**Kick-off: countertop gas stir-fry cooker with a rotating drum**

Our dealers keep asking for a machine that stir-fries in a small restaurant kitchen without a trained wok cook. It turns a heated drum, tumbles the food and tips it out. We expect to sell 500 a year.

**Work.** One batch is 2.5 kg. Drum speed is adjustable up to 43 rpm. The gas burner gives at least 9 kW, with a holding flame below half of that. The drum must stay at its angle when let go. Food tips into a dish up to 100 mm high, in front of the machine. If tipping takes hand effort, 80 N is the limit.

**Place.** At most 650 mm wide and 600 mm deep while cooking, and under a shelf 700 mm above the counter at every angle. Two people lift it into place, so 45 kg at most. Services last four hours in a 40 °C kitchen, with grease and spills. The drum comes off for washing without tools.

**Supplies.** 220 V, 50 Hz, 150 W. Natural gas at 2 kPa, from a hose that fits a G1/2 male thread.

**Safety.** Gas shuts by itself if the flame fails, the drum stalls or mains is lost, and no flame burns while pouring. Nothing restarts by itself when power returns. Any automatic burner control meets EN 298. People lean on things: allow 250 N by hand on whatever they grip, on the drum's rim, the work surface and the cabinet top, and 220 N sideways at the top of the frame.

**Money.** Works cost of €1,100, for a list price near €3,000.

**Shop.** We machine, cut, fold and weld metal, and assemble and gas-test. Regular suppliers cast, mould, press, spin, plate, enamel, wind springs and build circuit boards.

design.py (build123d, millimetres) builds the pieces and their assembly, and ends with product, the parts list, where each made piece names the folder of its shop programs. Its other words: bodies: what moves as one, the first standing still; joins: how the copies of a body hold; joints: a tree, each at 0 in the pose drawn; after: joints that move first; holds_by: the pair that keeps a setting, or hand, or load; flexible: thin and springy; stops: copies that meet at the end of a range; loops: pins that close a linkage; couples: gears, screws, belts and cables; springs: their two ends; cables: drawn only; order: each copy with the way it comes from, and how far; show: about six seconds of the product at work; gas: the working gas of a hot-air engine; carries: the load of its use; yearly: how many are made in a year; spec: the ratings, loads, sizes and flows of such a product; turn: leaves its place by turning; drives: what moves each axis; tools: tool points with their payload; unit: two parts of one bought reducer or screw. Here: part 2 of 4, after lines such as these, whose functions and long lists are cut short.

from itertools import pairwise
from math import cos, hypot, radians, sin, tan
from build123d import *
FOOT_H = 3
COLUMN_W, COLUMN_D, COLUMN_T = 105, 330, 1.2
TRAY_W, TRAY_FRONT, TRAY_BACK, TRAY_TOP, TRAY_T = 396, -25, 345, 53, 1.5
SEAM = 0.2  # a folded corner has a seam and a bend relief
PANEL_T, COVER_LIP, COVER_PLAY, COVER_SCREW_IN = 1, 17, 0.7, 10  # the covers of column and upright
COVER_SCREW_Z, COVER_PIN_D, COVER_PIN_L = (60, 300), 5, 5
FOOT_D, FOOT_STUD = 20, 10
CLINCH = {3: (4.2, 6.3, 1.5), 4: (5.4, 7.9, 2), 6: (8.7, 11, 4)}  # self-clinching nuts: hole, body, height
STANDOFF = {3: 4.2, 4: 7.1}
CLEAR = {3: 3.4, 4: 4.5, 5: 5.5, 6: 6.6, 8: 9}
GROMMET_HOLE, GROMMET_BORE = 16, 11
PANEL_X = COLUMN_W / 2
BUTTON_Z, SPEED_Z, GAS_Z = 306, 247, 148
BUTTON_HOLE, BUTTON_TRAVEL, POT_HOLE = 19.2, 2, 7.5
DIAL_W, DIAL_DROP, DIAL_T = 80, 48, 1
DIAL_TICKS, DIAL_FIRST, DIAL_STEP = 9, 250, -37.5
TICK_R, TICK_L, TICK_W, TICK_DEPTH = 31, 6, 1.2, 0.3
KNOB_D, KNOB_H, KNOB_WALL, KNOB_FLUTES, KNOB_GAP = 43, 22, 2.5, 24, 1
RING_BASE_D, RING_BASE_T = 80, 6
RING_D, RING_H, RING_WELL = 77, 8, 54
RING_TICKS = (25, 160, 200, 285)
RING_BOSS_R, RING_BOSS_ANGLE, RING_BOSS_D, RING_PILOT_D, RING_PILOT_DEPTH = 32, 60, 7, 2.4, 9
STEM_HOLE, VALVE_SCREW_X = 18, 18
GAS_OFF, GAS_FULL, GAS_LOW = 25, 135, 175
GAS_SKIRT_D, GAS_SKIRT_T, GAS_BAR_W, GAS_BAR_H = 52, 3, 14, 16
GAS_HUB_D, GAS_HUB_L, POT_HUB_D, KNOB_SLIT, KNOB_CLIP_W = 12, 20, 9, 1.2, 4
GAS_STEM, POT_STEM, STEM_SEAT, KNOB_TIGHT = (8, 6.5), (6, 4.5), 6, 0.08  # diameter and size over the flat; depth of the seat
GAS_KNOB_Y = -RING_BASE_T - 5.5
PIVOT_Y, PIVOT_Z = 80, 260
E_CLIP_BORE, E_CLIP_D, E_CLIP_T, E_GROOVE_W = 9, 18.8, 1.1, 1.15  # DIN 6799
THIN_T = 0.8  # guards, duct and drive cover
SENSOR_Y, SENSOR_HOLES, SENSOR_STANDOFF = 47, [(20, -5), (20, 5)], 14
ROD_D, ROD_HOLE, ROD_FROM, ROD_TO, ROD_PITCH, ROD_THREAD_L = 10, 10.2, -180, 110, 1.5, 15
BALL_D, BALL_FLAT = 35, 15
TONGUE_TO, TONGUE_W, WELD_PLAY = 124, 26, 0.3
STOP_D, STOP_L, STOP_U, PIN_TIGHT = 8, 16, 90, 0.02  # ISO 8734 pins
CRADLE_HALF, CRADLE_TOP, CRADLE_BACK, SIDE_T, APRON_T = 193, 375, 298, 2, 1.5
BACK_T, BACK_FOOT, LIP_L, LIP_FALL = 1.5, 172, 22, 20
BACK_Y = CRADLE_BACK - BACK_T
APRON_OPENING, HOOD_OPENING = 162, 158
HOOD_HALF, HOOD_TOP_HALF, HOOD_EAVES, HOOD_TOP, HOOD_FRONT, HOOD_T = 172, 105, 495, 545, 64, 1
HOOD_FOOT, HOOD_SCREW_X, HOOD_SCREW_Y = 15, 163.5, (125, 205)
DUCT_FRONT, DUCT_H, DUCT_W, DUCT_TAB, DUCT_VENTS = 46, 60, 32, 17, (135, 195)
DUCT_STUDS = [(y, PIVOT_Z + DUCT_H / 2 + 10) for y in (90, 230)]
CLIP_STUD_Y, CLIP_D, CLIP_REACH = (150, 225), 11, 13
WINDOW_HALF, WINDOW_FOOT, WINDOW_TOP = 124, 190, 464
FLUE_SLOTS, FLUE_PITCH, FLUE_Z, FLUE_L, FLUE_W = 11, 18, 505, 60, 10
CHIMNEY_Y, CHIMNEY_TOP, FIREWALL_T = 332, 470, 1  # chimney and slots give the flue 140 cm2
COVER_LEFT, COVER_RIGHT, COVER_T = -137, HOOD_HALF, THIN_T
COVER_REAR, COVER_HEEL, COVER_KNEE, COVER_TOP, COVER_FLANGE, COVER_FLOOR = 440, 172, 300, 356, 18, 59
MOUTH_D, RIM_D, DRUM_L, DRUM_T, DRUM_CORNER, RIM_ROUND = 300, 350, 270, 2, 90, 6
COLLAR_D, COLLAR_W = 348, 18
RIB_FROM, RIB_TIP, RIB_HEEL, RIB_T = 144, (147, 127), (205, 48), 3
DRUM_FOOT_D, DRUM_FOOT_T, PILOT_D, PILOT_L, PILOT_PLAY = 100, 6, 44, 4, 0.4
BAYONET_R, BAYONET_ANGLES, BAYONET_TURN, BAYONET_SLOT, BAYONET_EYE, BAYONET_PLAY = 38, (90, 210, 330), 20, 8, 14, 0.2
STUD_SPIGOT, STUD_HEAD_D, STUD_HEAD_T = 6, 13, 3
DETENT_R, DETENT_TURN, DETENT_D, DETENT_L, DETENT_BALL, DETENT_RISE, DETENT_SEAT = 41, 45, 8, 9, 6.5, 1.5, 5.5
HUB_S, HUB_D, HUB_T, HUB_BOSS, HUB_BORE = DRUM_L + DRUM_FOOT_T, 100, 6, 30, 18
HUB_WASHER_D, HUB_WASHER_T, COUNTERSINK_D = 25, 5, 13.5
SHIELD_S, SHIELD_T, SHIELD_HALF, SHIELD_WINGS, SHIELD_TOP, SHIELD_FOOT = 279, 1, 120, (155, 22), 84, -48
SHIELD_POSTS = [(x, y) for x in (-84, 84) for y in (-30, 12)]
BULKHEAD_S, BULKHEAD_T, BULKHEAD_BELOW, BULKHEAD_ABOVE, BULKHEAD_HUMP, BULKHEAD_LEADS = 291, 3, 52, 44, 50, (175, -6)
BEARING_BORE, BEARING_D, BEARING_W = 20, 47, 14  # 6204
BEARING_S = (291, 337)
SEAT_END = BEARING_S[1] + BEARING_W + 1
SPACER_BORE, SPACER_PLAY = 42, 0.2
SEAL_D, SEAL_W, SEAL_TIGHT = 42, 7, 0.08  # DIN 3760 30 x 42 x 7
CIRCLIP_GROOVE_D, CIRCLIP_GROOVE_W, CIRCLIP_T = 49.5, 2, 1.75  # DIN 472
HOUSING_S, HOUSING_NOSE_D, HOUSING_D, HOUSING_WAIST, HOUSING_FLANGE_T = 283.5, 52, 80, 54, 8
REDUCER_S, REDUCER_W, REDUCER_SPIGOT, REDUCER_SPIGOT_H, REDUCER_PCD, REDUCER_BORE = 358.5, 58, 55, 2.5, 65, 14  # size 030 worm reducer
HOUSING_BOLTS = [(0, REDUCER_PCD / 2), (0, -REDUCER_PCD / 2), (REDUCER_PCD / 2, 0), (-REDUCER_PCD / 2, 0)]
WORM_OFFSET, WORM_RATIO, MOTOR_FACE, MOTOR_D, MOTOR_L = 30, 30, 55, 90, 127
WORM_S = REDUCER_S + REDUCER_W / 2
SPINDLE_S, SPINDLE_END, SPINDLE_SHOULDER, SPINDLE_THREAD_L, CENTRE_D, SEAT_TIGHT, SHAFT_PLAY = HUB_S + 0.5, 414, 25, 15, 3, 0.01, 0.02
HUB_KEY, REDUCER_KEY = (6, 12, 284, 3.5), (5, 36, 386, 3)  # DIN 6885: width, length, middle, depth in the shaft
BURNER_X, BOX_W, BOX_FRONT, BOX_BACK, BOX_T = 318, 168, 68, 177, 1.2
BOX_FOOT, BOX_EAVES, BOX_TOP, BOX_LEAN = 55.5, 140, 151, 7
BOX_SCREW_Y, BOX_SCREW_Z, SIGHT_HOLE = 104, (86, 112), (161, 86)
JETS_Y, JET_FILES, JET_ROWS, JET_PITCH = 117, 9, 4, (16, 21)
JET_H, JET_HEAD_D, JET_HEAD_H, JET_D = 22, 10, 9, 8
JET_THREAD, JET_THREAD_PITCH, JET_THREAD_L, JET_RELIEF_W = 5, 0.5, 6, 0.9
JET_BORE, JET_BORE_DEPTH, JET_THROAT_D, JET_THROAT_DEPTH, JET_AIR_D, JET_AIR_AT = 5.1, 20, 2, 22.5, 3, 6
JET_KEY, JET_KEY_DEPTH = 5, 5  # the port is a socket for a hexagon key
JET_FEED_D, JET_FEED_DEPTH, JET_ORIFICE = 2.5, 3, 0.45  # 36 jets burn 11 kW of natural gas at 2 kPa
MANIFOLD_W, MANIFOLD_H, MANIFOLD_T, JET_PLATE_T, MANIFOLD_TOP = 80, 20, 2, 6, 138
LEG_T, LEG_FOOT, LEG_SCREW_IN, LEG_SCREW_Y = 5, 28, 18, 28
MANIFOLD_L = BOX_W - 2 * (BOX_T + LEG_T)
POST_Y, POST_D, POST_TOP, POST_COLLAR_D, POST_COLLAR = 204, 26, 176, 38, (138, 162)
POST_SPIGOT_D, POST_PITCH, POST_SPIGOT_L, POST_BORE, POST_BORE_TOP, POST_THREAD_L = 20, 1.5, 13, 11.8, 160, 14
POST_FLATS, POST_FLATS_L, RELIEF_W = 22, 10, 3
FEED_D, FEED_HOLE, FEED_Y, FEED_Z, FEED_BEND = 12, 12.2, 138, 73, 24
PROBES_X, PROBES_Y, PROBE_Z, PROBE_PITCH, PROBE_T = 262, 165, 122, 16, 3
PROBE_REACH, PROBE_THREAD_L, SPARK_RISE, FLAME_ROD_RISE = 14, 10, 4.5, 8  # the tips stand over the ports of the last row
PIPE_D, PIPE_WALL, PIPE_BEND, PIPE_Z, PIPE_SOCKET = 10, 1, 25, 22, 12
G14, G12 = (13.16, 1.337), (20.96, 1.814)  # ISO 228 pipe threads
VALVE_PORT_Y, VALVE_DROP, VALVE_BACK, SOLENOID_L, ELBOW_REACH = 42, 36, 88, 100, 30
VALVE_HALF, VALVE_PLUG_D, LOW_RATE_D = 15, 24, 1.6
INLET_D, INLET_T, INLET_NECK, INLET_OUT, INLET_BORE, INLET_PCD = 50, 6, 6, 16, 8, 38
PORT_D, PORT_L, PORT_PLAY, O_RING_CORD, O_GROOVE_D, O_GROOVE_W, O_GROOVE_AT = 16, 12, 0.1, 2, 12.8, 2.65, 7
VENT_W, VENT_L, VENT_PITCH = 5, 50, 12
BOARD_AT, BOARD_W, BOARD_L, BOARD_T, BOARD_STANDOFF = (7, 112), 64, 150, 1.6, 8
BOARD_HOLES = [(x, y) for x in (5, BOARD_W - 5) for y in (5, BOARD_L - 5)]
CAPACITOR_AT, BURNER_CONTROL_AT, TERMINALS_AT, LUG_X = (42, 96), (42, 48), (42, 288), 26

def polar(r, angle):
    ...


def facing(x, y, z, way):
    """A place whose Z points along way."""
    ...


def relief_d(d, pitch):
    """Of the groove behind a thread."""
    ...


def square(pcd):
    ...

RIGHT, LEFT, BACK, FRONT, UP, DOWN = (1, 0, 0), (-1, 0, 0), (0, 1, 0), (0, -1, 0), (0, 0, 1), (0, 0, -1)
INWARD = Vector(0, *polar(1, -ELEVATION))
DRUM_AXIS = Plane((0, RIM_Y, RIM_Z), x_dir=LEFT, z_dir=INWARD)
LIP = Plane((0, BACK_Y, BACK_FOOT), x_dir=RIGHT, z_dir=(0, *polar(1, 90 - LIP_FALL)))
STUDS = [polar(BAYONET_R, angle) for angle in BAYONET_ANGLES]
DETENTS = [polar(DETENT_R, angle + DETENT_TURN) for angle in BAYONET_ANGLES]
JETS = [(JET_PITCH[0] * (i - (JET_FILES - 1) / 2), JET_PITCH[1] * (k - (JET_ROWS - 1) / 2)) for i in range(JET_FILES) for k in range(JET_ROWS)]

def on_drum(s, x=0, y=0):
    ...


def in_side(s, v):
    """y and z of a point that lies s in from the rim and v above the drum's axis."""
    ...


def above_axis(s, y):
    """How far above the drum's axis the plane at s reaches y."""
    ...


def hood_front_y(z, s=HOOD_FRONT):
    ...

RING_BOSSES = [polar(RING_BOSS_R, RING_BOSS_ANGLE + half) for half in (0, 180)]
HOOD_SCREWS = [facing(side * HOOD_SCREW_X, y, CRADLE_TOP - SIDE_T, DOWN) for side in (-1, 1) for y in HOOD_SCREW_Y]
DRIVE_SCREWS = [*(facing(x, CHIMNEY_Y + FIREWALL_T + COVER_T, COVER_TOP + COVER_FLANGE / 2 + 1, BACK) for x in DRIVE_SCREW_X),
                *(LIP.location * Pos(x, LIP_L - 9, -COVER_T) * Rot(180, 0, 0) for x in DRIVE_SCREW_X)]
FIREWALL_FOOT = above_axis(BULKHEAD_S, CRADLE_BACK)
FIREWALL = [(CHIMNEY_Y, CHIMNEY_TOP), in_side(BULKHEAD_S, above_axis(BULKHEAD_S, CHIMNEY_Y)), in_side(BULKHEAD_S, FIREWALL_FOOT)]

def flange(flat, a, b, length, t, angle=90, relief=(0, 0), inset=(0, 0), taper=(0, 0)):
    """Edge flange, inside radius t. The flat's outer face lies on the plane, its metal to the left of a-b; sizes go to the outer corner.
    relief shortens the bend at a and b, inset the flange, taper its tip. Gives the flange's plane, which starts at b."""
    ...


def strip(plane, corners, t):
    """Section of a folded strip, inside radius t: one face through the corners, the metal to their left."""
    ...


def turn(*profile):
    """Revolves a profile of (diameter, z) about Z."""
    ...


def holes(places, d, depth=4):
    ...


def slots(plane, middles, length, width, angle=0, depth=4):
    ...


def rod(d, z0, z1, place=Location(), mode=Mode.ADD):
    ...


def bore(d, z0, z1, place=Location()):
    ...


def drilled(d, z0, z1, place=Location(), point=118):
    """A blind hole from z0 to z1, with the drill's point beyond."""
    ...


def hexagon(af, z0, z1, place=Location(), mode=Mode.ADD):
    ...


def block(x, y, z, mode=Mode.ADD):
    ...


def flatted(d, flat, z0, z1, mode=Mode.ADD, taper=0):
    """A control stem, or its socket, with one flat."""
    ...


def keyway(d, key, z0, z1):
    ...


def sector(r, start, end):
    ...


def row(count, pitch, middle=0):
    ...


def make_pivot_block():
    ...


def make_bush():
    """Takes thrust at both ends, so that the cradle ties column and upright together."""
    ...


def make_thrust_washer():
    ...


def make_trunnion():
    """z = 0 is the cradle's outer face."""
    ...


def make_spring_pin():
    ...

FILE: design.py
def make_cable_duct():
    """Shuts the leads off from the fire, from the trunnion to the bulkhead"""
    t, low, high = THIN_T, PIVOT_Z - DUCT_H / 2, PIVOT_Z + DUCT_H / 2
    flat = Plane((SIDE_T - CRADLE_HALF + DUCT_W, 0, 0), x_dir=FRONT, z_dir=LEFT)
    foot, head = (hood_front_y(z, BULKHEAD_S - SEAM) for z in (low, high - 2 * t))
    corners = [(-DUCT_FRONT, low), (-DUCT_FRONT, high), (-head, high), (-head, high - 2 * t), (-foot, low + 2 * t), (-foot, low)]
    with BuildPart() as duct:
        with BuildSketch(flat):
            Polygon(*corners, align=None)
        extrude(amount=t)
        flange(flat, corners[0], corners[1], DUCT_W, t, relief=(2 * t, 2 * t), inset=(t + SEAM, t + SEAM))
        flange(flat, corners[5], corners[0], DUCT_W, t, relief=(0, 2 * t))
        roof = flange(flat, corners[1], corners[2], DUCT_W, t, relief=(2 * t, 0))
        # The tab is folded the other way
        run = head - DUCT_FRONT
        flange(Plane(roof.from_local_coords((run, 0, t)), x_dir=-roof.x_dir, z_dir=-roof.z_dir), (run, DUCT_W), (0, DUCT_W), DUCT_TAB + t, t)
        holes([facing(SIDE_T - CRADLE_HALF, y, z, RIGHT) for y, z in DUCT_STUDS], CLEAR[4])
    return duct.part


def make_bulkhead():
    """Carries the drum's bearings and drive; its lip and upper edge meet the back plate and shut the fire out"""
    half, window = CRADLE_HALF - SIDE_T, WINDOW_HALF - SEAM
    ends = above_axis(BULKHEAD_S + BULKHEAD_T, BACK_Y - SEAM)
    lip = (BACK_Y - SEAM - in_side(BULKHEAD_S, BULKHEAD_T - BULKHEAD_BELOW)[0]) / INWARD.Y
    steps = [(half, -BULKHEAD_BELOW), (half, ends), (window, ends), (window, FIREWALL_FOOT), (BULKHEAD_HUMP, FIREWALL_FOOT), (BULKHEAD_HUMP, BULKHEAD_ABOVE)]
    with BuildPart() as bulkhead:
        with BuildSketch():
            Polygon(*steps, *((-x, y) for x, y in steps[::-1]), align=None)
        extrude(amount=BULKHEAD_T)
        flange(Plane.XY, (-half, -BULKHEAD_BELOW), (half, -BULKHEAD_BELOW), lip, BULKHEAD_T)
        holes([(0, 0)], HOUSING_NOSE_D + 0.3)
        holes(HOUSING_BOLTS, CLEAR[6] - 0.2)
        holes(SHIELD_POSTS, STANDOFF[4])
        holes([BULKHEAD_LEADS], GROMMET_HOLE)
    return bulkhead.part


def make_firewall():
    """Goes on from the bulkhead round the drum's heel, and rises as the chimney's back"""
    with BuildPart() as wall:
        extrude(strip(Plane.YZ.offset(COVER_LEFT), FIREWALL, FIREWALL_T), COVER_RIGHT - COVER_LEFT, dir=RIGHT)
        with Locations(DRUM_AXIS.offset(BULKHEAD_S)):
            Box(2 * (BULKHEAD_HUMP + SEAM), 2 * BULKHEAD_ABOVE, 4 * FIREWALL_T, mode=Mode.SUBTRACT)
        holes(DRIVE_SCREWS[:3], CLINCH[4][0])
    return wall.part


def make_chimney_side():
    """Closes the room between back plate and firewall"""
    with BuildPart() as side:
        with BuildSketch() as plate:
            Polygon(*FIREWALL[::-1], (CRADLE_BACK, CHIMNEY_TOP), align=None)
            fillet(plate.vertices().sort_by_distance(FIREWALL[1])[0], FIREWALL_T)
        extrude(amount=FIREWALL_T, dir=UP)
    return side.part


def hood_outline():
    half = [(HOOD_HALF, CRADLE_TOP), (HOOD_HALF, HOOD_EAVES), (HOOD_TOP_HALF, HOOD_TOP)]
    return [*half, *((-x, z) for x, z in half[::-1])]


def make_back_plate():
    """Closes cradle and hood; its window passes the drive below the bulkhead and the flue gas above it"""
    flat = Plane((0, BACK_Y, 0), x_dir=LEFT, z_dir=BACK)
    with BuildPart() as back:
        with BuildSketch(flat):
            Polygon((-CRADLE_HALF, BACK_FOOT), (CRADLE_HALF, BACK_FOOT), (CRADLE_HALF, CRADLE_TOP), *hood_outline(), (-CRADLE_HALF, CRADLE_TOP), align=None)
            with Locations((0, (WINDOW_FOOT + WINDOW_TOP) / 2)):
                RectangleRounded(2 * WINDOW_HALF, WINDOW_TOP - WINDOW_FOOT, 10, mode=Mode.SUBTRACT)
        extrude(amount=BACK_T)
        flange(flat, (-CRADLE_HALF, BACK_FOOT), (CRADLE_HALF, BACK_FOOT), LIP_L, BACK_T, 90 - LIP_FALL)
        slots(flat, [(x, FLUE_Z) for x in row(FLUE_SLOTS, FLUE_PITCH)], FLUE_L, FLUE_W, 90)
        holes(DRIVE_SCREWS[3:], CLINCH[4][0])
    return back.part


def make_hood():
    t, slope = HOOD_T, Vector(HOOD_HALF - HOOD_TOP_HALF, HOOD_TOP - HOOD_EAVES)
    pitch = Vector(1, 0).get_angle(slope)
    top, eaves, foot = (BACK_Y - hood_front_y(z, HOOD_FRONT + t) for z in (HOOD_TOP, HOOD_EAVES, CRADLE_TOP))
    roof = Plane((0, BACK_Y, HOOD_TOP), x_dir=RIGHT, z_dir=DOWN)
    with BuildPart() as hood:
        with BuildSketch(roof):
            Rectangle(HOOD_TOP_HALF, top, align=Align.MIN)
        extrude(amount=t)
        facet = flange(roof, (HOOD_TOP_HALF, 0), (HOOD_TOP_HALF, top), slope.length, t, pitch, taper=(0, top - eaves))
        wall = flange(facet, (top, slope.length), (top - eaves, slope.length), HOOD_EAVES - CRADLE_TOP, t, 90 - pitch, relief=(0, 0.5), taper=(0, eaves - foot))
        flange(wall, (eaves, HOOD_EAVES - CRADLE_TOP), (eaves - foot, HOOD_EAVES - CRADLE_TOP), HOOD_FOOT, t, relief=(0, 1.6), inset=(0, 1.6))
        mirror(about=Plane.YZ)
        holes(HOOD_SCREWS, CLINCH[4][0])
    return hood.part


def make_hood_front():
    flat = DRUM_AXIS.offset(HOOD_FRONT)
    corners = [flat.to_local_coords(Vector(x, hood_front_y(z), z)) for x, z in hood_outline()]
    with BuildPart() as front:
        with BuildSketch(flat):
            Polygon(*((p.X, max(p.Y, corners[0].Y + HOOD_T)) for p in corners), align=None)
            Circle(HOOD_OPENING, mode=Mode.SUBTRACT)
        extrude(amount=HOOD_T)
    return front.part


def cover_corners():
    start, floor = (tuple(LIP.from_local_coords((0, y, -COVER_T)))[1:] for y in (3, COVER_FLOOR))
    return [start, floor, (COVER_REAR, COVER_HEEL), (COVER_REAR, COVER_KNEE), (CHIMNEY_Y + FIREWALL_T + COVER_T, COVER_TOP)]


def make_drive_cover():
    """Air comes in through its floor and the motor's cowl, and leaves at its back and ends"""
    corners = cover_corners()
    floor = Plane((0, *corners[1]), x_dir=RIGHT, z_dir=Vector(RIGHT).cross(Vector(0, *corners[2]) - Vector(0, *corners[1])))
    columns = row(3, 90, (COVER_LEFT + COVER_RIGHT) / 2)
    with BuildPart() as cover:
        extrude(strip(Plane.YZ.offset(COVER_LEFT), [*corners, (corners[-1][0], COVER_TOP + COVER_FLANGE)], COVER_T), COVER_RIGHT - COVER_LEFT)
        holes(DRIVE_SCREWS, CLEAR[4])
        slots(Plane.XZ.offset(-COVER_REAR), [(x, z) for x in columns for z in row(5, VENT_PITCH, 258)], VENT_L, VENT_W)
        slots(floor, [(x, y) for x in columns for y in row(5, VENT_PITCH, 45)], VENT_L, VENT_W)
    return cover.part


def cover_end():
    """Fills the drive cover's end up to the firewall, and steps over the back plate's lip."""
    corners, clear = cover_corners(), BULKHEAD_S + FIREWALL_T + SEAM
    with BuildSketch() as end:
        Polygon(*corners, (CRADLE_BACK, COVER_TOP), (CRADLE_BACK, corners[0][1]), align=None)
        offset(amount=-COVER_T, kind=Kind.INTERSECTION)
        fillet(end.vertices().filter_by(lambda v: v.X > CHIMNEY_Y + 10), COVER_T)
        Polygon(in_side(clear, 0), in_side(clear, above_axis(clear, corners[-1][0] + COVER_T)), (corners[-1][0] + COVER_T, CHIMNEY_TOP), (0, CHIMNEY_TOP), align=None, mode=Mode.SUBTRACT)
        with Locations(Pos(BACK_Y, BACK_FOOT) * Rot(0, 0, -LIP_FALL)):
            Rectangle(2 * LIP_L + 1, 2 * BACK_T + 0.6, mode=Mode.SUBTRACT)
        with Locations(*((358, z) for z in row(2, VENT_PITCH, 312))):
            SlotOverall(VENT_L, VENT_W, mode=Mode.SUBTRACT)
    return end.sketch


def make_left_cover_end():
    with BuildPart() as end:
        extrude(cover_end(), COVER_T, dir=UP)
        slots(Plane.XY, [(365, z) for z in row(7, VENT_PITCH, 234)], VENT_L, VENT_W)
    return end.part


def make_right_cover_end():
    """The motor's fan cowl breathes through it"""
    with BuildPart() as end:
        extrude(cover_end(), COVER_T, dir=UP)
        holes([tuple(on_drum(WORM_S, y=WORM_OFFSET).position)[1:]], MOTOR_D + 4)
    return end.part


def shield_outline():
    wing, shoulder = SHIELD_WINGS
    steps = [(wing, SHIELD_FOOT), (wing, shoulder), (SHIELD_HALF, shoulder), (SHIELD_HALF, SHIELD_TOP)]
    with BuildSketch() as plate:
        Polygon(*steps, *((-x, y) for x, y in steps[::-1]), align=None)
        fillet(plate.vertices(), 5)
        # Open below the hub, so that grease and water run off
        with Locations((0, -HUB_D / 2)):
            SlotCenterToCenter(HUB_D, HUB_D + 6, rotation=90, mode=Mode.SUBTRACT)
    return plate.sketch


def make_heat_shield():
    with BuildPart() as shield:
        extrude(shield_outline(), SHIELD_T, dir=UP)
        holes(SHIELD_POSTS, CLEAR[4])
    return shield.part


def make_insulation():
    """Fills the room between heat shield and bulkhead"""
    with BuildPart() as board:
        extrude(shield_outline(), BULKHEAD_S - SHIELD_S, dir=UP)
        holes(SHIELD_POSTS, STANDOFF[4] + 1, BULKHEAD_S - SHIELD_S)
    return board.part


# ---- Drum: z = 0 is the outside of its bottom

def make_drum():
    r, rim = MOUTH_D / 2, RIM_D / 2
    with BuildPart() as drum:
        with BuildSketch(Plane.XZ) as wall:
            Polygon((0, 0), (r + DRUM_T, 0), (r + DRUM_T, DRUM_L - DRUM_T), (rim, DRUM_L - DRUM_T), (rim, DRUM_L), (r, DRUM_L), (r, DRUM_T), (0, DRUM_T), align=None)
            for corner, radius in (((r, DRUM_T), DRUM_CORNER - DRUM_T), ((r + DRUM_T, 0), DRUM_CORNER), ((r + DRUM_T, DRUM_L - DRUM_T), RIM_ROUND), ((r, DRUM_L), RIM_ROUND + DRUM_T)):
                fillet(wall.vertices().sort_by_distance(corner)[0], radius)
        revolve(axis=Axis.Z)
    return drum.part


def make_collar():
    with BuildPart() as collar:
        rod(COLLAR_D, 0, COLLAR_W)
        bore(COLLAR_D - 2 * DRUM_T, 0, COLLAR_W)
    return collar.part


def make_rib():
    """Drawn as radius and height above the drum's bottom."""
    r = MOUTH_D / 2
    with BuildPart() as rib:
        with BuildSketch() as blade:
            Polygon((RIB_HEEL[1], DRUM_T), (r, DRUM_T), (r, DRUM_L - RIB_FROM), (RIB_TIP[1], DRUM_L - RIB_TIP[0]), (RIB_HEEL[1], DRUM_L - RIB_HEEL[0]), align=None)
            for corner, radius in (((r, DRUM_T), DRUM_CORNER - DRUM_T), ((RIB_TIP[1], DRUM_L - RIB_TIP[0]), 4), ((RIB_HEEL[1], DRUM_L - RIB_HEEL[0]), 20)):
                fillet(blade.vertices().sort_by_distance(corner)[0], radius)
        extrude(amount=RIB_T)
    return rib.part


# ---- Drive: z is the distance in from the rim

def make_drum_foot():
    """Welded outside the drum's closed bottom; carries the studs of the bayonet"""
    with BuildPart() as foot:
        rod(DRUM_FOOT_D, DRUM_L, HUB_S)
        bore(PILOT_D + PILOT_PLAY, DRUM_L, HUB_S)
        holes([Pos(x, y, HUB_S) for x, y in STUDS], STUD_SPIGOT + WELD_PLAY, DRUM_FOOT_T)
        holes([Pos(x, y, HUB_S) for x, y in DETENTS], DETENT_SEAT, DRUM_FOOT_T)
    return foot.part


def make_drum_stud():
    """z = 0 bears on the drum's foot."""
    shank, neck, top = BAYONET_SLOT - BAYONET_PLAY, HUB_T + BAYONET_PLAY, HUB_T + BAYONET_PLAY + STUD_HEAD_T
    with BuildPart() as stud:
        turn((0, 1 - DRUM_FOOT_T), (STUD_SPIGOT - 1, 1 - DRUM_FOOT_T), (STUD_SPIGOT, 1.5 - DRUM_FOOT_T), (STUD_SPIGOT, 0), (shank, 0), (shank, neck), (STUD_HEAD_D - 1, neck),
             (STUD_HEAD_D, neck + 0.5), (STUD_HEAD_D, top - 1.5), (STUD_HEAD_D - 3, top), (0, top))
    return stud.part


def make_hub():
    """The drum goes on with a turn to the right, and the drive keeps it at that end of the keyholes; at rest the detents hold it against scrubbing.
    The flange slings oil off before it reaches the seal."""
    front, flange_back, end = HUB_S - PILOT_L, HUB_S + HUB_T, BEARING_S[0]
    with BuildPart() as hub:
        turn((HUB_WASHER_D + 1, front), (PILOT_D - 5, front), (PILOT_D, front + 2.5), (PILOT_D, HUB_S), (HUB_D, HUB_S), (HUB_D, flange_back), (HUB_BOSS, flange_back),
             (HUB_BOSS, end - 2), (HUB_BOSS - 3, end), (HUB_BORE + 1, end), (HUB_BORE, end - 0.5), (HUB_BORE, HUB_S), (HUB_WASHER_D + 1, HUB_S))
        keyway(HUB_BORE, HUB_KEY, HUB_S, end)
        with BuildSketch(Plane.XY.offset(HUB_S)):
            for angle in BAYONET_ANGLES:
                with BuildLine(mode=Mode.PRIVATE):
                    way = CenterArc((0, 0), BAYONET_R, angle - BAYONET_TURN, BAYONET_TURN)
                SlotArc(way, BAYONET_SLOT)
                with Locations(polar(BAYONET_R, angle - BAYONET_TURN)):
                    Circle(BAYONET_EYE / 2)
        extrude(amount=HUB_T, dir=UP, mode=Mode.SUBTRACT)
        holes([Pos(x, y, HUB_S) for x, y in DETENTS], DETENT_D - PIN_TIGHT, HUB_T)
    return hub.part


def make_hub_washer():
    """Clamps the hub against the front bearing; z = 0 bears on the hub."""
    sunk = (COUNTERSINK_D - CLEAR[6]) / 2
    with BuildPart() as washer:
        turn((CLEAR[6], 0), (HUB_WASHER_D, 0), (HUB_WASHER_D, HUB_WASHER_T), (COUNTERSINK_D, HUB_WASHER_T), (CLEAR[6], HUB_WASHER_T - sunk))
    return washer.part


def make_spindle():
    nose, seat, tail = HUB_BORE - SHAFT_PLAY, BEARING_BORE + SEAT_TIGHT, REDUCER_BORE - SHAFT_PLAY
    first, near, far, last = BEARING_S[0] + 0.5, BEARING_S[0] + BEARING_W, BEARING_S[1], SEAT_END
    with BuildPart() as spindle:
        turn((0, SPINDLE_S), (nose - 1, SPINDLE_S), (nose, SPINDLE_S + 0.5), (nose, first), (seat - 1, first), (seat, first + 0.5), (seat, near), (SPINDLE_SHOULDER, near),
             (SPINDLE_SHOULDER, far), (seat, far), (seat, last - 0.5), (seat - 1, last), (tail, last), (tail, SPINDLE_END - 1), (tail - 2, SPINDLE_END),
             (CENTRE_D, SPINDLE_END), (0, SPINDLE_END - CENTRE_D / 2 / tan(radians(30))))
        bore(6, SPINDLE_S, SPINDLE_S + SPINDLE_THREAD_L)
        drilled(5, SPINDLE_S, SPINDLE_S + SPINDLE_THREAD_L + 4, point=140)
        for d, (width, length, middle, depth) in ((HUB_BORE, HUB_KEY), (REDUCER_BORE, REDUCER_KEY)):
            slots(Plane.YZ.offset(d / 2), [(0, middle)], length, width, 90, depth)
    return spindle.part


def make_bearing_spacer():
    """Lies between the outer rings."""
    with BuildPart() as spacer:
        rod(BEARING_D - SPACER_PLAY, BEARING_S[0] + BEARING_W, BEARING_S[1] - SPACER_PLAY)
        bore(SPACER_BORE, *BEARING_S)
    return spacer.part


def make_housing():
    """The outer rings slide into their H7 seat, between shoulder and circlip."""
    face, groove, recess = BULKHEAD_S + BULKHEAD_T, BEARING_S[1] + BEARING_W, REDUCER_S - REDUCER_SPIGOT_H - 0.3
    with BuildPart() as housing:
        turn((SEAL_D + 1, HOUSING_S), (HOUSING_NOSE_D - 2, HOUSING_S), (HOUSING_NOSE_D, HOUSING_S + 1), (HOUSING_NOSE_D, face), (HOUSING_D, face), (HOUSING_D, face + HOUSING_FLANGE_T),
             (HOUSING_WAIST, face + HOUSING_FLANGE_T), (HOUSING_WAIST, REDUCER_S - HOUSING_FLANGE_T), (HOUSING_D, REDUCER_S - HOUSING_FLANGE_T), (HOUSING_D, REDUCER_S),
             (REDUCER_SPIGOT, REDUCER_S), (REDUCER_SPIGOT, recess), (BEARING_D + 1, recess), (BEARING_D, recess - 0.5), (BEARING_D, BEARING_S[0]), (SEAL_D, BEARING_S[0]), (SEAL_D, HOUSING_S + 0.5))
        bore(CIRCLIP_GROOVE_D, groove, groove + CIRCLIP_GROOVE_W)
        # The reducer's screws go in at the waist; the holes in line with them pass the key
        for x, y in square(REDUCER_PCD):
            bore(CLEAR[6], face, REDUCER_S, Pos(x, y))
        for x, y in HOUSING_BOLTS:
            bore(6, face, face + HOUSING_FLANGE_T, Pos(x, y))
    return housing.part


# ---- Burner

def box_rim(wall, width, height, inset):
    """The chamfer along the top of a wall of the burner box."""
    rise = BOX_TOP - BOX_EAVES
    flange(wall, (width, height), (0, height), hypot(rise, BOX_LEAN), BOX_T, Vector(0, 1).get_angle(Vector(BOX_LEAN, rise)), relief=[max(i, 2 * BOX_T * (i > 1)) for i in inset], inset=inset, taper=(BOX_LEAN, BOX_LEAN))


def box_screws():
    return [facing(BURNER_X + side * BOX_W / 2, JETS_Y - side * (BOX_SCREW_Y - JETS_Y), z, (side, 0, 0)) for side in (-1, 1) for z in BOX_SCREW_Z]


def make_burner_box():
    t, height, depth = BOX_T, BOX_EAVES - BOX_FOOT, BOX_BACK - BOX_FRONT
    front = Plane((BURNER_X + BOX_W / 2, BOX_FRONT, BOX_FOOT), x_dir=LEFT, z_dir=BACK)
    with BuildPart() as box:
        with BuildSketch(front):
            Rectangle(BOX_W / 2, height, align=Align.MIN)
        extrude(amount=t)
        flange(front, (0, height), (0, 0), depth, t, relief=(0.8, 0))
        box_rim(Plane((BURNER_X + BOX_W / 2, BOX_BACK, BOX_FOOT), x_dir=FRONT, z_dir=LEFT), depth, height, (1.1, 0))
        mirror(about=Plane.YZ.offset(BURNER_X))
        box_rim(front, BOX_W, height, (1.1, 1.1))
        holes(box_screws(), CLEAR[5])
        holes([facing(BURNER_X - BOX_W / 2, *SIGHT_HOLE, LEFT)], 4)
    return box.part


def make_box_back():
    """Lets in the primary air and straddles the feed tube; it stays on the burner when the box is drawn off to the front"""
    width, height = BOX_W - 2 * BOX_T, BOX_EAVES - BOX_FOOT
    flat = Plane((BURNER_X - width / 2, BOX_BACK, BOX_FOOT), x_dir=RIGHT, z_dir=FRONT)
    with BuildPart() as back:
        with BuildSketch(flat):
            Rectangle(width, height, align=Align.MIN)
        extrude(amount=BOX_T)
        box_rim(flat, width, height, (0.2, 0.2))
        slots(flat, [(width / 2, 0)], 2 * (FEED_Z - BOX_FOOT) + FEED_D + 6, FEED_D + 6, 90)
        slots(flat, [(width / 2 + side * x, 38) for side in (-1, 1) for x in row(5, VENT_PITCH, 46)], VENT_L, 6, 90)
    return back.part


def make_manifold():
    """The channel under the jet plate; z = 0 is the top of that plate"""
    half = MANIFOLD_W / 2
    with BuildPart() as manifold:
        extrude(strip(Plane.YZ, [(-half, -JET_PLATE_T), (-half, -MANIFOLD_H), (half, -MANIFOLD_H), (half, -JET_PLATE_T)], MANIFOLD_T), MANIFOLD_L / 2, both=True)
        holes([(0, FEED_Y - JETS_Y, -MANIFOLD_H)], FEED_HOLE)
    return manifold.part


def make_jet_plate():
    with BuildPart() as plate:
        with BuildSketch():
            Rectangle(MANIFOLD_L, MANIFOLD_W)
        extrude(amount=-JET_PLATE_T)
        holes(JETS, JET_THREAD, JET_PLATE_T)
    return plate.part


def make_manifold_leg():
    """Closes one end of the manifold; x = 0 lies against the burner box, z = 0 on the tray."""
    with BuildPart() as leg:
        extrude(strip(Plane.XZ, [(0, MANIFOLD_TOP - TRAY_TOP), (0, 0), (LEG_FOOT, 0)], LEG_T), MANIFOLD_W / 2, both=True)
        holes([(LEG_SCREW_IN, y) for y in (-LEG_SCREW_Y, LEG_SCREW_Y)], 5, LEG_T)
        holes([facing(0, BOX_SCREW_Y - JETS_Y, z - TRAY_TOP, LEFT) for z in BOX_SCREW_Z], 5, LEG_T)
    return leg.part


def pipe(corners, d, radius):
    with BuildLine() as path:
        FilletPolyline(*corners, radius=radius)
    with BuildSketch(Plane(corners[0], z_dir=Vector(corners[1]) - Vector(corners[0]))) as section:
        Circle(d / 2)
        Circle(d / 2 - PIPE_WALL, mode=Mode.SUBTRACT)
    sweep(section.sketch, path.line)


FEED_PATH = [(0, POST_Y - 7, FEED_Z), (0, FEED_Y, FEED_Z), (0, FEED_Y, MANIFOLD_TOP - MANIFOLD_H + MANIFOLD_T)]
BURNER_PIPE = [(PANEL_X, VALVE_PORT_Y, GAS_Z - VALVE_DROP + PIPE_SOCKET), (PANEL_X, VALVE_PORT_Y, PIPE_Z), (PANEL_X, POST_Y, PIPE_Z), (BURNER_X - ELBOW_REACH + PIPE_SOCKET, POST_Y, PIPE_Z)]
LINK_PIPE_L = COLUMN_D - COLUMN_T - SOLENOID_L - VALVE_BACK + 2 * PIPE_SOCKET


def make_feed_tube():
    with BuildPart() as tube:
        pipe(FEED_PATH, FEED_D, FEED_BEND)
    return tube.part


def make_burner_pipe():
    with BuildPart() as tube:
        pipe(BURNER_PIPE, PIPE_D, PIPE_BEND)
    return tube.part


def make_link_pipe():
    with BuildPart() as tube:
        rod(PIPE_D, 0, LINK_PIPE_L)
        bore(PIPE_D - 2 * PIPE_WALL, 0, LINK_PIPE_L)
    return tube.part


def make_post():
    """Gas riser, nutted to the tray, with flats to hold it by; z as in the frame."""
    foot, (low, high), relief = TRAY_TOP - POST_SPIGOT_L, POST_COLLAR, relief_d(POST_SPIGOT_D, POST_PITCH)
    with BuildPart() as post:
        turn((0, foot), (POST_SPIGOT_D - 2, foot), (POST_SPIGOT_D, foot + 1), (POST_SPIGOT_D, TRAY_TOP - RELIEF_W), (relief, TRAY_TOP - RELIEF_W), (relief, TRAY_TOP), (POST_D, TRAY_TOP),
             (POST_D, low), (POST_COLLAR_D - 2, low), (POST_COLLAR_D, low + 1), (POST_COLLAR_D, high - 1), (POST_COLLAR_D - 2, high), (POST_D, high), (POST_D, POST_TOP - 1), (POST_D - 2, POST_TOP), (0, POST_TOP))
        drilled(POST_BORE, foot, POST_BORE_TOP, point=140)
        bore(G14[0], foot, foot + POST_THREAD_L)
        bore(FEED_HOLE, 0, POST_D, facing(0, 0, FEED_Z, FRONT))
        for side in (-1, 1):
            block(sorted((side * POST_FLATS / 2, side * POST_D)), (-POST_D, POST_D), (TRAY_TOP, TRAY_TOP + POST_FLATS_L), Mode.SUBTRACT)
    return post.part


def make_jet():
    neck, floor, relief = JET_H - JET_HEAD_H, JET_H - JET_BORE_DEPTH, relief_d(JET_THREAD, JET_THREAD_PITCH)
    with BuildPart() as jet:
        turn((0, -JET_THREAD_L), (JET_THREAD - 1, -JET_THREAD_L), (JET_THREAD, 0.5 - JET_THREAD_L), (JET_THREAD, -JET_RELIEF_W), (relief, -JET_RELIEF_W), (relief, 0),
             (JET_D, 0), (JET_D, neck - 1), (JET_HEAD_D, neck), (JET_HEAD_D, JET_H - 2), (JET_HEAD_D - 3, JET_H), (0, JET_H))
        drilled(JET_BORE, JET_H, floor)
        hexagon(JET_KEY, JET_H - JET_KEY_DEPTH, JET_H, mode=Mode.SUBTRACT)
        drilled(JET_THROAT_D, JET_H, JET_H - JET_THROAT_DEPTH)
        drilled(JET_FEED_D, -JET_THREAD_L, JET_FEED_DEPTH - JET_THREAD_L)
        bore(JET_ORIFICE, -JET_THREAD_L, floor)
        holes([facing(0, 0, JET_AIR_AT, RIGHT)], JET_AIR_D, JET_D)
    return jet.part


def make_probe_bracket():
    """Holds the spark electrode and the flame rod behind the last row of jets, and the box's back on its two arms"""
    near, far, reach = JETS_Y + MANIFOLD_W / 2 - PROBES_Y, BOX_BACK - BOX_T - PROBES_Y, BURNER_X - PROBES_X
    with BuildPart() as bracket:
        block((-PROBE_PITCH, 2 * reach + PROBE_PITCH), (near, far), (0, PROBE_T))
        block((PROBE_PITCH, 2 * reach), (near + 6, far), (0, PROBE_T), Mode.SUBTRACT)
        holes([(x, 0) for x in row(2, PROBE_PITCH)], CLEAR[6] - 0.3)
    return bracket.part

def make_gas_inlet():
    """G1/2 outside for the hose. Four screws through flange and wall hold the solenoid valve and take the hose's torque; z = 0 bears on the column's back."""
    root, spigot, relief = INLET_T + INLET_NECK, PORT_D - PORT_PLAY, relief_d(*G12)
    top, near, far = root + INLET_OUT, O_GROOVE_W / 2 - O_GROOVE_AT, -O_GROOVE_W / 2 - O_GROOVE_AT
    with BuildPart() as inlet:
        turn((INLET_BORE, -PORT_L), (spigot - 2, -PORT_L), (spigot, 1 - PORT_L), (spigot, far), (O_GROOVE_D, far), (O_GROOVE_D, near), (spigot, near), (spigot, 0), (INLET_D, 0), (INLET_D, INLET_T),
             (G12[0], INLET_T), (G12[0], root), (relief, root), (relief, root + RELIEF_W), (G12[0], root + RELIEF_W), (G12[0], top - 1.3), (relief, top), (INLET_BORE, top))
        holes(square(INLET_PCD), CLEAR[5], INLET_T)
    return inlet.part


# ---- Controls: z points at the cook

def make_dial_plate():
    with BuildPart() as dial:
        with BuildSketch() as plate:
            Rectangle(DIAL_W, DIAL_DROP, align=(Align.CENTER, Align.MAX))
            fillet(plate.vertices().group_by(Axis.Y)[0], 2)
            Circle(DIAL_W / 2)
        extrude(amount=DIAL_T)
        holes([(0, 0)], POT_HOLE)
        with BuildSketch(Plane.XY.offset(DIAL_T)):
            with PolarLocations(TICK_R, DIAL_TICKS, DIAL_FIRST, DIAL_STEP * DIAL_TICKS):
                Rectangle(TICK_L, TICK_W)
        extrude(amount=-TICK_DEPTH, mode=Mode.SUBTRACT)
    return dial.part


def socket(stem, z0, z1, taper=0):
    flatted(stem[0] - KNOB_TIGHT, stem[1] - KNOB_TIGHT, z0, z1, Mode.SUBTRACT, taper)


def slit(d, z, depth):
    """Lets a spring ring draw a knob's hub onto its stem."""
    with BuildSketch(Plane.XY.offset(z)) as gap:
        Rectangle(2 * d, KNOB_SLIT)
    extrude(gap.sketch, depth, taper=0.6, mode=Mode.SUBTRACT)


def make_speed_knob():
    inside, roof = KNOB_D - 2 * KNOB_WALL - 1, KNOB_H - KNOB_WALL
    with BuildPart() as knob:
        turn((0, KNOB_H - 0.3), (KNOB_D - 7, KNOB_H - 0.3), (KNOB_D - 6, KNOB_H), (KNOB_D - 4, KNOB_H), (KNOB_D - 1.5, KNOB_H - 1.2), (KNOB_D, 0), (inside, 0), (inside - 1.5, roof), (0, roof))
        fillet(knob.edges().filter_by_position(Axis.Z, roof - 0.1, roof + 0.1), 1)
        with PolarLocations(KNOB_D / 2 + 1.2, KNOB_FLUTES):
            with Locations(Pos(0, 0, 2) * Rot(0, -2, 0)):
                Cylinder(2, KNOB_H, align=(Align.CENTER, Align.CENTER, Align.MIN), mode=Mode.SUBTRACT)
        turn((0, roof), (POT_HUB_D + 0.1, roof), (POT_HUB_D - 0.1, roof - STEM_SEAT), (0, roof - STEM_SEAT))
        socket(POT_STEM, 0, roof)
        slit(POT_HUB_D, roof - STEM_SEAT, STEM_SEAT)
        # Pointer
        block((12, KNOB_D / 2), (-0.6, 0.6), (KNOB_H - 0.8, KNOB_H), Mode.SUBTRACT)
    return knob.part


def make_ring_base():
    with BuildPart() as base:
        rod(RING_BASE_D, 0, RING_BASE_T)
        bore(RING_WELL, 0, RING_BASE_T)
        slots(Plane.XY, [(0, 0)], 2 * RING_BOSS_R + RING_BOSS_D + 0.4, RING_BOSS_D + 0.4, RING_BOSS_ANGLE, RING_BASE_T)
    return base.part


def make_scale_ring():
    """Its well is open to the panel, so that the knob can be pushed in."""
    with BuildPart() as ring:
        turn((RING_WELL, 0), (RING_WELL + 4, 0), (RING_WELL + 4.6, RING_H - 3), (RING_D - 5, 0.6), (RING_D - 4.8, 0), (RING_D, 0), (RING_D, 2), (RING_WELL + 3, RING_H), (RING_WELL + 0.4, RING_H))
        fillet(ring.edges().filter_by_position(Axis.Z, RING_H - 3.1, RING_H - 2.9).sort_by(SortBy.LENGTH)[-1], 0.6)
        # Two bosses reach through the base to the panel
        with Locations(*(Pos(x, y, -RING_BASE_T) for x, y in RING_BOSSES)):
            Cone(RING_BOSS_D / 2 - 0.1, RING_BOSS_D / 2 + 0.1, RING_BASE_T + RING_H, align=(Align.CENTER, Align.CENTER, Align.MIN))
            Cone(RING_PILOT_D / 2 + 0.05, RING_PILOT_D / 2 - 0.05, RING_PILOT_DEPTH, align=(Align.CENTER, Align.CENTER, Align.MIN), mode=Mode.SUBTRACT)
        with BuildSketch(Plane.XZ):
            Polygon((RING_D / 2, 2), (RING_D / 2, RING_H), (RING_WELL / 2 + 1.5, RING_H), align=None)
        revolve(axis=Axis.Z, mode=Mode.SUBTRACT)
        for angle in RING_TICKS:
            with BuildSketch(Plane.XZ.rotated((0, 0, angle))):
                Polygon((31, 5.9), (36, 2.85), (36, RING_H), (31, RING_H), align=None)
            extrude(amount=TICK_W / 2, both=True, mode=Mode.SUBTRACT)
    return ring.part


def make_gas_knob():
    top = GAS_SKIRT_T + GAS_BAR_H
    with BuildPart() as knob:
        turn((0, 0), (GAS_SKIRT_D, 0), (GAS_SKIRT_D, GAS_SKIRT_T - 1), (GAS_SKIRT_D - 3, GAS_SKIRT_T), (0, GAS_SKIRT_T))
        with BuildSketch(Plane.XY.offset(GAS_SKIRT_T)):
            RectangleRounded(GAS_SKIRT_D - 5, GAS_BAR_W, 4)
        extrude(amount=GAS_BAR_H, taper=4)
        fillet(knob.edges().group_by(Axis.Z)[-1], 2)
        with BuildSketch():
            with Locations((-13.5, 0), (13.5, 0)):
                RectangleRounded(14, GAS_BAR_W - 5.5, 1)
        extrude(amount=top - KNOB_WALL, taper=1, mode=Mode.SUBTRACT)
        turn((0, 0), (GAS_HUB_D + 0.3, 0), (GAS_HUB_D - 0.3, -GAS_HUB_L), (0, -GAS_HUB_L))
        socket(GAS_STEM, -GAS_HUB_L, STEM_SEAT - GAS_HUB_L)
        socket(GAS_STEM, STEM_SEAT - GAS_HUB_L, top - KNOB_WALL, 0.6)
        slit(GAS_HUB_D, -GAS_HUB_L, STEM_SEAT + 2)
        # Pointer
        block((8, GAS_SKIRT_D / 2), (-0.7, 0.7), (top - 0.6, top), Mode.SUBTRACT)
    return knob.part


def make_board():
    with BuildPart() as board:
        block((0, BOARD_W), (0, BOARD_L), (0, BOARD_T))
        holes(BOARD_HOLES, 3.2)
    return board.part


# ---- Bought parts

def make_button_screw(d, length):
    head, high = {3: (5.7, 1.65), 4: (7.6, 2.2), 5: (9.5, 2.75), 6: (10.5, 3.3), 8: (14, 4.4)}[d]
    with BuildPart() as screw:
        turn((0, -length), (0.8 * d, -length), (d, 0.1 * d - length), (d, 0), (head, 0), (head, 0.15 * high), (0.88 * head, 0.5 * high), (0.7 * head, 0.8 * high), (0.45 * head, high), (0, high))
        hexagon({3: 2, 4: 2.5, 5: 3, 6: 4, 8: 5}[d], 0.35 * high, high, mode=Mode.SUBTRACT)
    return screw.part


def make_cap_screw(d, length):
    head = {3: 5.5, 5: 8.5, 6: 10}[d]
    with BuildPart() as screw:
        turn((0, -length), (0.8 * d, -length), (d, 0.1 * d - length), (d, 0), (head, 0), (head, 0.9 * d), (0.9 * head, d), (0, d))
        hexagon({3: 2.5, 5: 4, 6: 5}[d], 0.45 * d, d, mode=Mode.SUBTRACT)
    return screw.part


def make_hex_bolt(d, length, af, height):
    with BuildPart() as bolt:
        turn((0, -length), (0.8 * d, -length), (d, 0.1 * d - length), (d, 0), (0, 0))
        hexagon(af, 0, height)
    return bolt.part


def make_tapping_screw(d, length):
    with BuildPart() as screw:
        turn((0, -length), (0.2 * d, -length), (d, 0.8 * d - length), (d, 0), (1.9 * d, 0), (1.9 * d, 0.48 * d), (1.25 * d, 0.83 * d), (0, 0.83 * d))
    return screw.part


def make_nut(d, af, height):
    with BuildPart() as nut:
        hexagon(af, 0, height)
        bore(d, 0, height)
    return nut.part


def make_clinch_nut(d):
    shank, body, height = CLINCH[d]
    with BuildPart() as nut:
        turn((d, -0.9), (shank, -0.9), (shank, 0), (body, 0), (body, height), (d, height))
    return nut.part


def make_pin(d, length):
    with BuildPart() as pin:
        turn((0, 0), (0.8 * d, 0), (d, 0.1 * d), (d, length - 0.1 * d), (0.8 * d, length), (0, length))
    return pin.part


def make_stud(d, length):
    with BuildPart() as stud:
        turn((0, 0), (d, 0), (d, length - 0.1 * d), (0.8 * d, length), (0, length))
    return stud.part


def make_cover_pin():
    with BuildPart() as pin:
        add(make_stud(COVER_PIN_D, COVER_PIN_L))
        rod(COVER_PIN_D + 1.5, 0, COVER_PLAY - 0.1)
    return pin.part


def make_ring(inner, outer, width):
    with BuildPart() as ring:
        rod(outer, 0, width)
        bore(inner, 0, width)
    return ring.part


def make_o_ring():
    with BuildPart() as ring:
        Torus((O_GROOVE_D + PORT_D) / 4, O_RING_CORD / 2)
    return ring.part


def make_set_screw(d, length):
    with BuildPart() as screw:
        turn((0, -length), (d - 2, -length), (d, 1 - length), (d, 0), (0, 0))
        hexagon(d / 2, -2, 0, mode=Mode.SUBTRACT)
    return screw.part


def make_countersunk_screw(d, length):
    with BuildPart() as screw:
        turn((0, -length), (0.8 * d, -length), (d, 0.1 * d - length), (d, -0.62 * d), (2.24 * d, 0), (0, 0))
        hexagon(4, -2.5, 0, mode=Mode.SUBTRACT)
    return screw.part


def make_e_clip():
    with BuildPart() as clip:
        with BuildSketch() as ring:
            Circle(E_CLIP_D / 2)
            Circle(E_CLIP_BORE / 2, mode=Mode.SUBTRACT)
            for start in (75, 195):
                add(sector(E_CLIP_D / 2 - 1.8, start, start + 90), mode=Mode.SUBTRACT)
            Rectangle(E_CLIP_D, 0.85 * E_CLIP_BORE, align=(Align.MIN, Align.CENTER), mode=Mode.SUBTRACT)
            add(sector(E_CLIP_D, -45, 45), mode=Mode.SUBTRACT)
        extrude(ring.sketch, E_CLIP_T, dir=UP)
    return clip.part


def make_detent():
    """z = 0 is its mouth, from which the sprung ball stands out."""
    with BuildPart() as detent:
        rod(DETENT_D, 0, DETENT_L)
        with Locations((0, 0, DETENT_BALL / 2 - DETENT_RISE)):
            Sphere(DETENT_BALL / 2)
    return detent.part


def make_foot():
    with BuildPart() as foot:
        turn((0, -FOOT_H), (FOOT_D - 2, -FOOT_H), (FOOT_D, 0), (6, 0), (6, FOOT_STUD), (0, FOOT_STUD))
    return foot.part


def make_key(width, length, middle, depth):
    with BuildPart() as key:
        with BuildSketch(Plane.YZ.offset(-depth)):
            with Locations((0, middle)):
                SlotOverall(length, width, rotation=90)
        extrude(amount=width)
    return key.part


def make_circlip():
    with BuildPart() as clip:
        rod(CIRCLIP_GROOVE_D, 0, CIRCLIP_T)
        bore(BEARING_D - 5.5, 0, CIRCLIP_T, Pos(0.8, 0))
        block((0, BEARING_D), (-5, 5), (0, CIRCLIP_T), Mode.SUBTRACT)
    return clip.part


def make_lip_seal():
    d = SEAL_D + SEAL_TIGHT
    with BuildPart() as seal:
        turn((d, 0), (d, SEAL_W), (d - 1.6, SEAL_W), (d - 1.6, 0.8), (HUB_BOSS + 2.5, 0.8), (HUB_BOSS + 1.4, 5), (HUB_BOSS, 5), (HUB_BOSS + 1, 0))
    return seal.part


WORM = Pos(0, WORM_OFFSET, 0) * Rot(0, -90, 0)


def make_gear_case():
    """Size 030 worm reducer; z = 0 is the worm's plane."""
    half = REDUCER_W / 2
    with BuildPart() as case:
        block((-40, 40), (-38, 57), (-21, 21))
        fillet(case.edges().filter_by(Axis.Z), 12)
        rod(76, -half, half)
        rod(REDUCER_SPIGOT - 0.05, -half - REDUCER_SPIGOT_H, half + REDUCER_SPIGOT_H)
        rod(44, 30, MOTOR_FACE - 8, WORM)
        with BuildSketch(Plane(WORM).offset(MOTOR_FACE - 8)):
            RectangleRounded(MOTOR_D, MOTOR_D, 8)
        extrude(amount=8)
        bore(25.1, -REDUCER_W, REDUCER_W)
        bore(46, -10, 10)
        bore(19, -32, MOTOR_FACE, WORM)
        for x, y in square(REDUCER_PCD):
            bore(6, -half, 14 - half, Pos(x, y))
    return case.part


def make_worm_wheel():
    reach = REDUCER_W / 2 + REDUCER_SPIGOT_H
    with BuildPart() as wheel:
        rod(25, -reach, reach)
        rod(43, -9.9, 9.9)
        bore(REDUCER_BORE, -reach, reach)
        keyway(REDUCER_BORE, REDUCER_KEY, -reach, reach)
    return wheel.part


def make_stator():
    """Shell, wound core, end shields, fan cowl and lead box; z = 0 is the flange's face."""
    shell = MOTOR_L - 30
    with BuildPart() as stator:
        with BuildSketch():
            RectangleRounded(MOTOR_D, MOTOR_D, 8)
        extrude(amount=8)
        rod(MOTOR_D - 2, 8, shell)
        rod(MOTOR_D, shell - 12, MOTOR_L)
        block((-15, 15), (MOTOR_D / 2 - 6, MOTOR_D / 2 + 18), (30, 70))
        for x, y in square(104):
            rod(10, 8, 14, Pos(x, y))
        bore(12.1, 0, shell)
        bore(46, 10, shell - 8)
        bore(MOTOR_D - 3, shell, MOTOR_L - 1.5)
        slots(Plane.XY.offset(MOTOR_L), [(0, y) for y in row(7, 8)], 56, 4)
    return stator.part


def make_rotor():
    """Cage, shaft, worm and fan."""
    with BuildPart() as rotor:
        rod(12, -MOTOR_FACE - 31.9, MOTOR_L - 8)
        rod(16, -MOTOR_FACE - 18, -MOTOR_FACE + 18)
        rod(45, 25, 75)
        rod(22, MOTOR_L - 27, MOTOR_L - 8)
        with Locations((0, 0, MOTOR_L - 17)):
            with PolarLocations(24, 6):
                Box(30, 1.5, 16)
    return rotor.part


def make_ball():
    with BuildPart() as ball:
        Sphere(BALL_D / 2)
        bore(BALL_D, BALL_FLAT, BALL_D)
        bore(ROD_D, BALL_FLAT - ROD_THREAD_L, BALL_FLAT)
    return ball.part


def gas_port(place, reach):
    """A compression fitting for the 10 mm pipe, along the place's Z."""
    rod(15, 0, reach, place)
    hexagon(17, reach - 13, reach, place)
    bore(PIPE_D, reach - PIPE_SOCKET, reach, place)


def make_gas_valve():
    """z = 0 is the column's front."""
    outlet, inlet = Pos(0, 0, -VALVE_PORT_Y) * Rot(90, 0, 0), Rot(180, 0, 0) * Pos(0, 0, 58)
    with BuildPart() as valve:
        block((-VALVE_HALF, VALVE_HALF), (-VALVE_HALF, VALVE_HALF), (-62, -25))
        block((-24, 24), (-10, 10), (-25, -22))
        block((-6, 6), (VALVE_HALF, 23), (-45, -25))  # ignition switch
        for x in (-VALVE_SCREW_X, VALVE_SCREW_X):
            rod(9, -22, -COLUMN_T, Pos(x, 0))
            bore(4, -14, 0, Pos(x, 0))
        gas_port(outlet, VALVE_DROP)
        gas_port(inlet, VALVE_BACK - 58)
        bore(VALVE_PLUG_D + 0.1, -55.05, -27.95)
        bore(8.1, -VALVE_BACK, 0)
        bore(8, 0, VALVE_DROP, outlet)
    return valve.part


def make_valve_plug():
    """At the knob's low stop the main port is shut, and the low-rate drilling alone feeds the jets."""
    with BuildPart() as plug:
        rod(VALVE_PLUG_D, -55, -28)
        rod(GAS_STEM[0], -28, -GAS_KNOB_Y - GAS_HUB_L - 2)
        flatted(*GAS_STEM, -28, STEM_SEAT - GAS_KNOB_Y - GAS_HUB_L)
        bore(8, -55, 4 - VALVE_PORT_Y)
        for d, angle in ((8, GAS_FULL), (LOW_RATE_D, GAS_LOW)):
            bore(d, 0, VALVE_HALF, Rot(0, 0, 270 - GAS_OFF - angle) * Pos(0, 0, -VALVE_PORT_Y) * Rot(0, 90, 0))
    return plug.part


def make_solenoid():
    """Two valves in a row; z = 0 is the inlet face."""
    body = SOLENOID_L - 22
    with BuildPart() as valve:
        block((-20, 20), (-20, 20), (0, body))
        for z in row(2, 34, body / 2):
            rod(30, 21, 47, Pos(0, 0, z) * Rot(-90, 0, 0))
            rod(14, 0, 51, Pos(0, 0, z) * Rot(-90, 0, 0))
        gas_port(Pos(0, 0, body), SOLENOID_L - body)
        bore(PORT_D, 0, PORT_L)
        bore(8, 0, SOLENOID_L)
        for x, y in square(INLET_PCD):
            bore(5, 0, 12, Pos(x, y))
    return valve.part


def make_elbow():
    seat = TRAY_TOP - POST_SPIGOT_L - PIPE_Z
    with BuildPart() as elbow:
        block((-8, 8), (-8, 8), (-8, 8))
        rod(14, 8, seat)
        hexagon(17, seat - 6, seat)
        rod(G14[0], seat, seat + 10)
        gas_port(Rot(0, -90, 0), ELBOW_REACH)
        bore(8, -4, seat + 10)
        bore(8, 0, ELBOW_REACH, Rot(0, -90, 0))
    return elbow.part


def make_probe(stem, tip, rise):
    """Spark electrode or flame rod, its tip cranked over a jet."""
    knee = MANIFOLD_TOP + JET_H - PROBE_Z - PROBE_T
    with BuildPart() as probe:
        rod(6, -PROBE_THREAD_L, 0)
        rod(3, -16, -PROBE_THREAD_L)
        hexagon(8, 0, 4)
        rod(stem, 4, knee - 2.5)
        rod(tip + 0.6, 4, knee + tip / 2)
        rod(tip, 0, hypot(PROBE_REACH, rise), facing(0, 0, knee, (0, -PROBE_REACH, rise)))
    return probe.part


def make_push_button():
    with BuildPart() as body:
        turn((0, -34), (17, -34), (17, -16), (19, -16), (19, 0), (22, 0), (22, 0.8), (19.5, 2), (16, 2), (16, -5), (0, -5))
    return body.part


def make_button_cap():
    with BuildPart() as cap:
        turn((0, BUTTON_TRAVEL - 5), (15.9, BUTTON_TRAVEL - 5), (15.9, 2.4), (14.5, 3), (0, 3))
    return cap.part


def make_pot():
    """z = 0 bears on the inside of the panel."""
    with BuildPart() as pot:
        turn((0, -12), (24, -12), (24, 0), (7, 0), (7, 6), (6.1, 6), (6.1, -6), (0, -6))
        block((-8, 8), (-18, -10), (-4, -2))
    return pot.part


def make_pot_shaft():
    with BuildPart() as shaft:
        rod(POT_STEM[0], -6, 10)
        flatted(*POT_STEM, 0, COLUMN_T + DIAL_T + KNOB_GAP + KNOB_H - KNOB_WALL)
    return shaft.part


def make_lugged(length, width, height):
    """A potted unit or terminal block with two fixing lugs."""
    with BuildPart() as unit:
        block((-length / 2, length / 2), (-width / 2, width / 2), (0, height))
        fillet(unit.edges().filter_by(Axis.Z), 2)
        with BuildSketch():
            SlotCenterToCenter(2 * LUG_X, 9)
        extrude(amount=2)
        holes([(-LUG_X, 0), (LUG_X, 0)], CLEAR[3])
    return unit.part


def make_tilt_switch():
    with BuildPart() as sensor:
        block((-9, 27), (-9, 9), (-18, 0))
        holes(SENSOR_HOLES, CLEAR[3], 18)
    return sensor.part


def make_gland():
    with BuildPart() as gland:
        turn((7.2, -8), (16, -8), (16, 0), (15.2, 0), (15.2, 7), (21.2, 7), (21.2, 19), (15.2, 25), (7.2, 25))
        hexagon(19, 0, 3.5)
        bore(7.2, 0, 3.5)
    return gland.part


def make_fuse_holder():
    with BuildPart() as holder:
        turn((0, -28), (10, -28), (10, -10), (12, -10), (12, 0), (15, 0), (15, 3), (12, 3), (12, 10), (0, 10))
    return holder.part


def make_grommet(t, lip=20):
    """z = 0 is one face of the sheet."""
    with BuildPart() as grommet:
        turn((GROMMET_BORE, -2), (19, -2), (20, 0), (GROMMET_HOLE, 0), (GROMMET_HOLE, t), (lip, t), (lip - 1, t + 2), (GROMMET_BORE, t + 2))
    return grommet.part


def make_clip():
    loop = Pos(0, -CLIP_REACH, CLIP_D / 2 + 1) * Rot(0, 90, 0)
    with BuildPart() as clip:
        rod(CLIP_D + 2, -5, 5, loop)
        block((-5, 5), (-CLIP_REACH, 5), (0, 1))
        bore(CLIP_D + 0.2, -5, 5, loop)
        holes([(0, 0)], CLEAR[4])
    return clip.part


def make_earth_lug():
    with BuildPart() as lug:
        rod(8, 0, 0.8)
        block((-12, 0), (-2, 2), (0, 0.8))
        rod(4, 7, 16, Pos(0, 0, 2) * Rot(0, -90, 0))
        holes([(0, 0)], 4.3)
    return lug.part


def make_plug():
    with BuildPart() as plug:
        block((-17, 17), (0, 30), (0, 24))
        fillet(plug.edges(), 4)
        for x, z in ((-7, 8), (7, 8), (0, 18)):
            block((x - 0.8, x + 0.8), (30, 48), (z - 3, z + 3))
    return plug.part


if __name__ == "__main__":
    flip = Rot(180, 0, 0)
    clinch3, clinch4, clinch6 = (make_clinch_nut(d) for d in (3, 4, 6))
    nut4, nut6, m4x8 = make_nut(4, 7, 3.2), make_nut(6, 10, 5.2), make_button_screw(4, 8)
    pivot_block, bush, thrust_washer, trunnion, spring_pin = make_pivot_block(), make_bush(), make_thrust_washer(), make_trunnion(), make_spring_pin()
    leg, jet, grommet, foot, clip = make_manifold_leg(), make_jet(), make_grommet(TRAY_T), make_foot(), make_clip()
    inner_ring, outer_ring = make_ring(BEARING_BORE, 28.6, BEARING_W), make_ring(29.1, BEARING_D, BEARING_W)
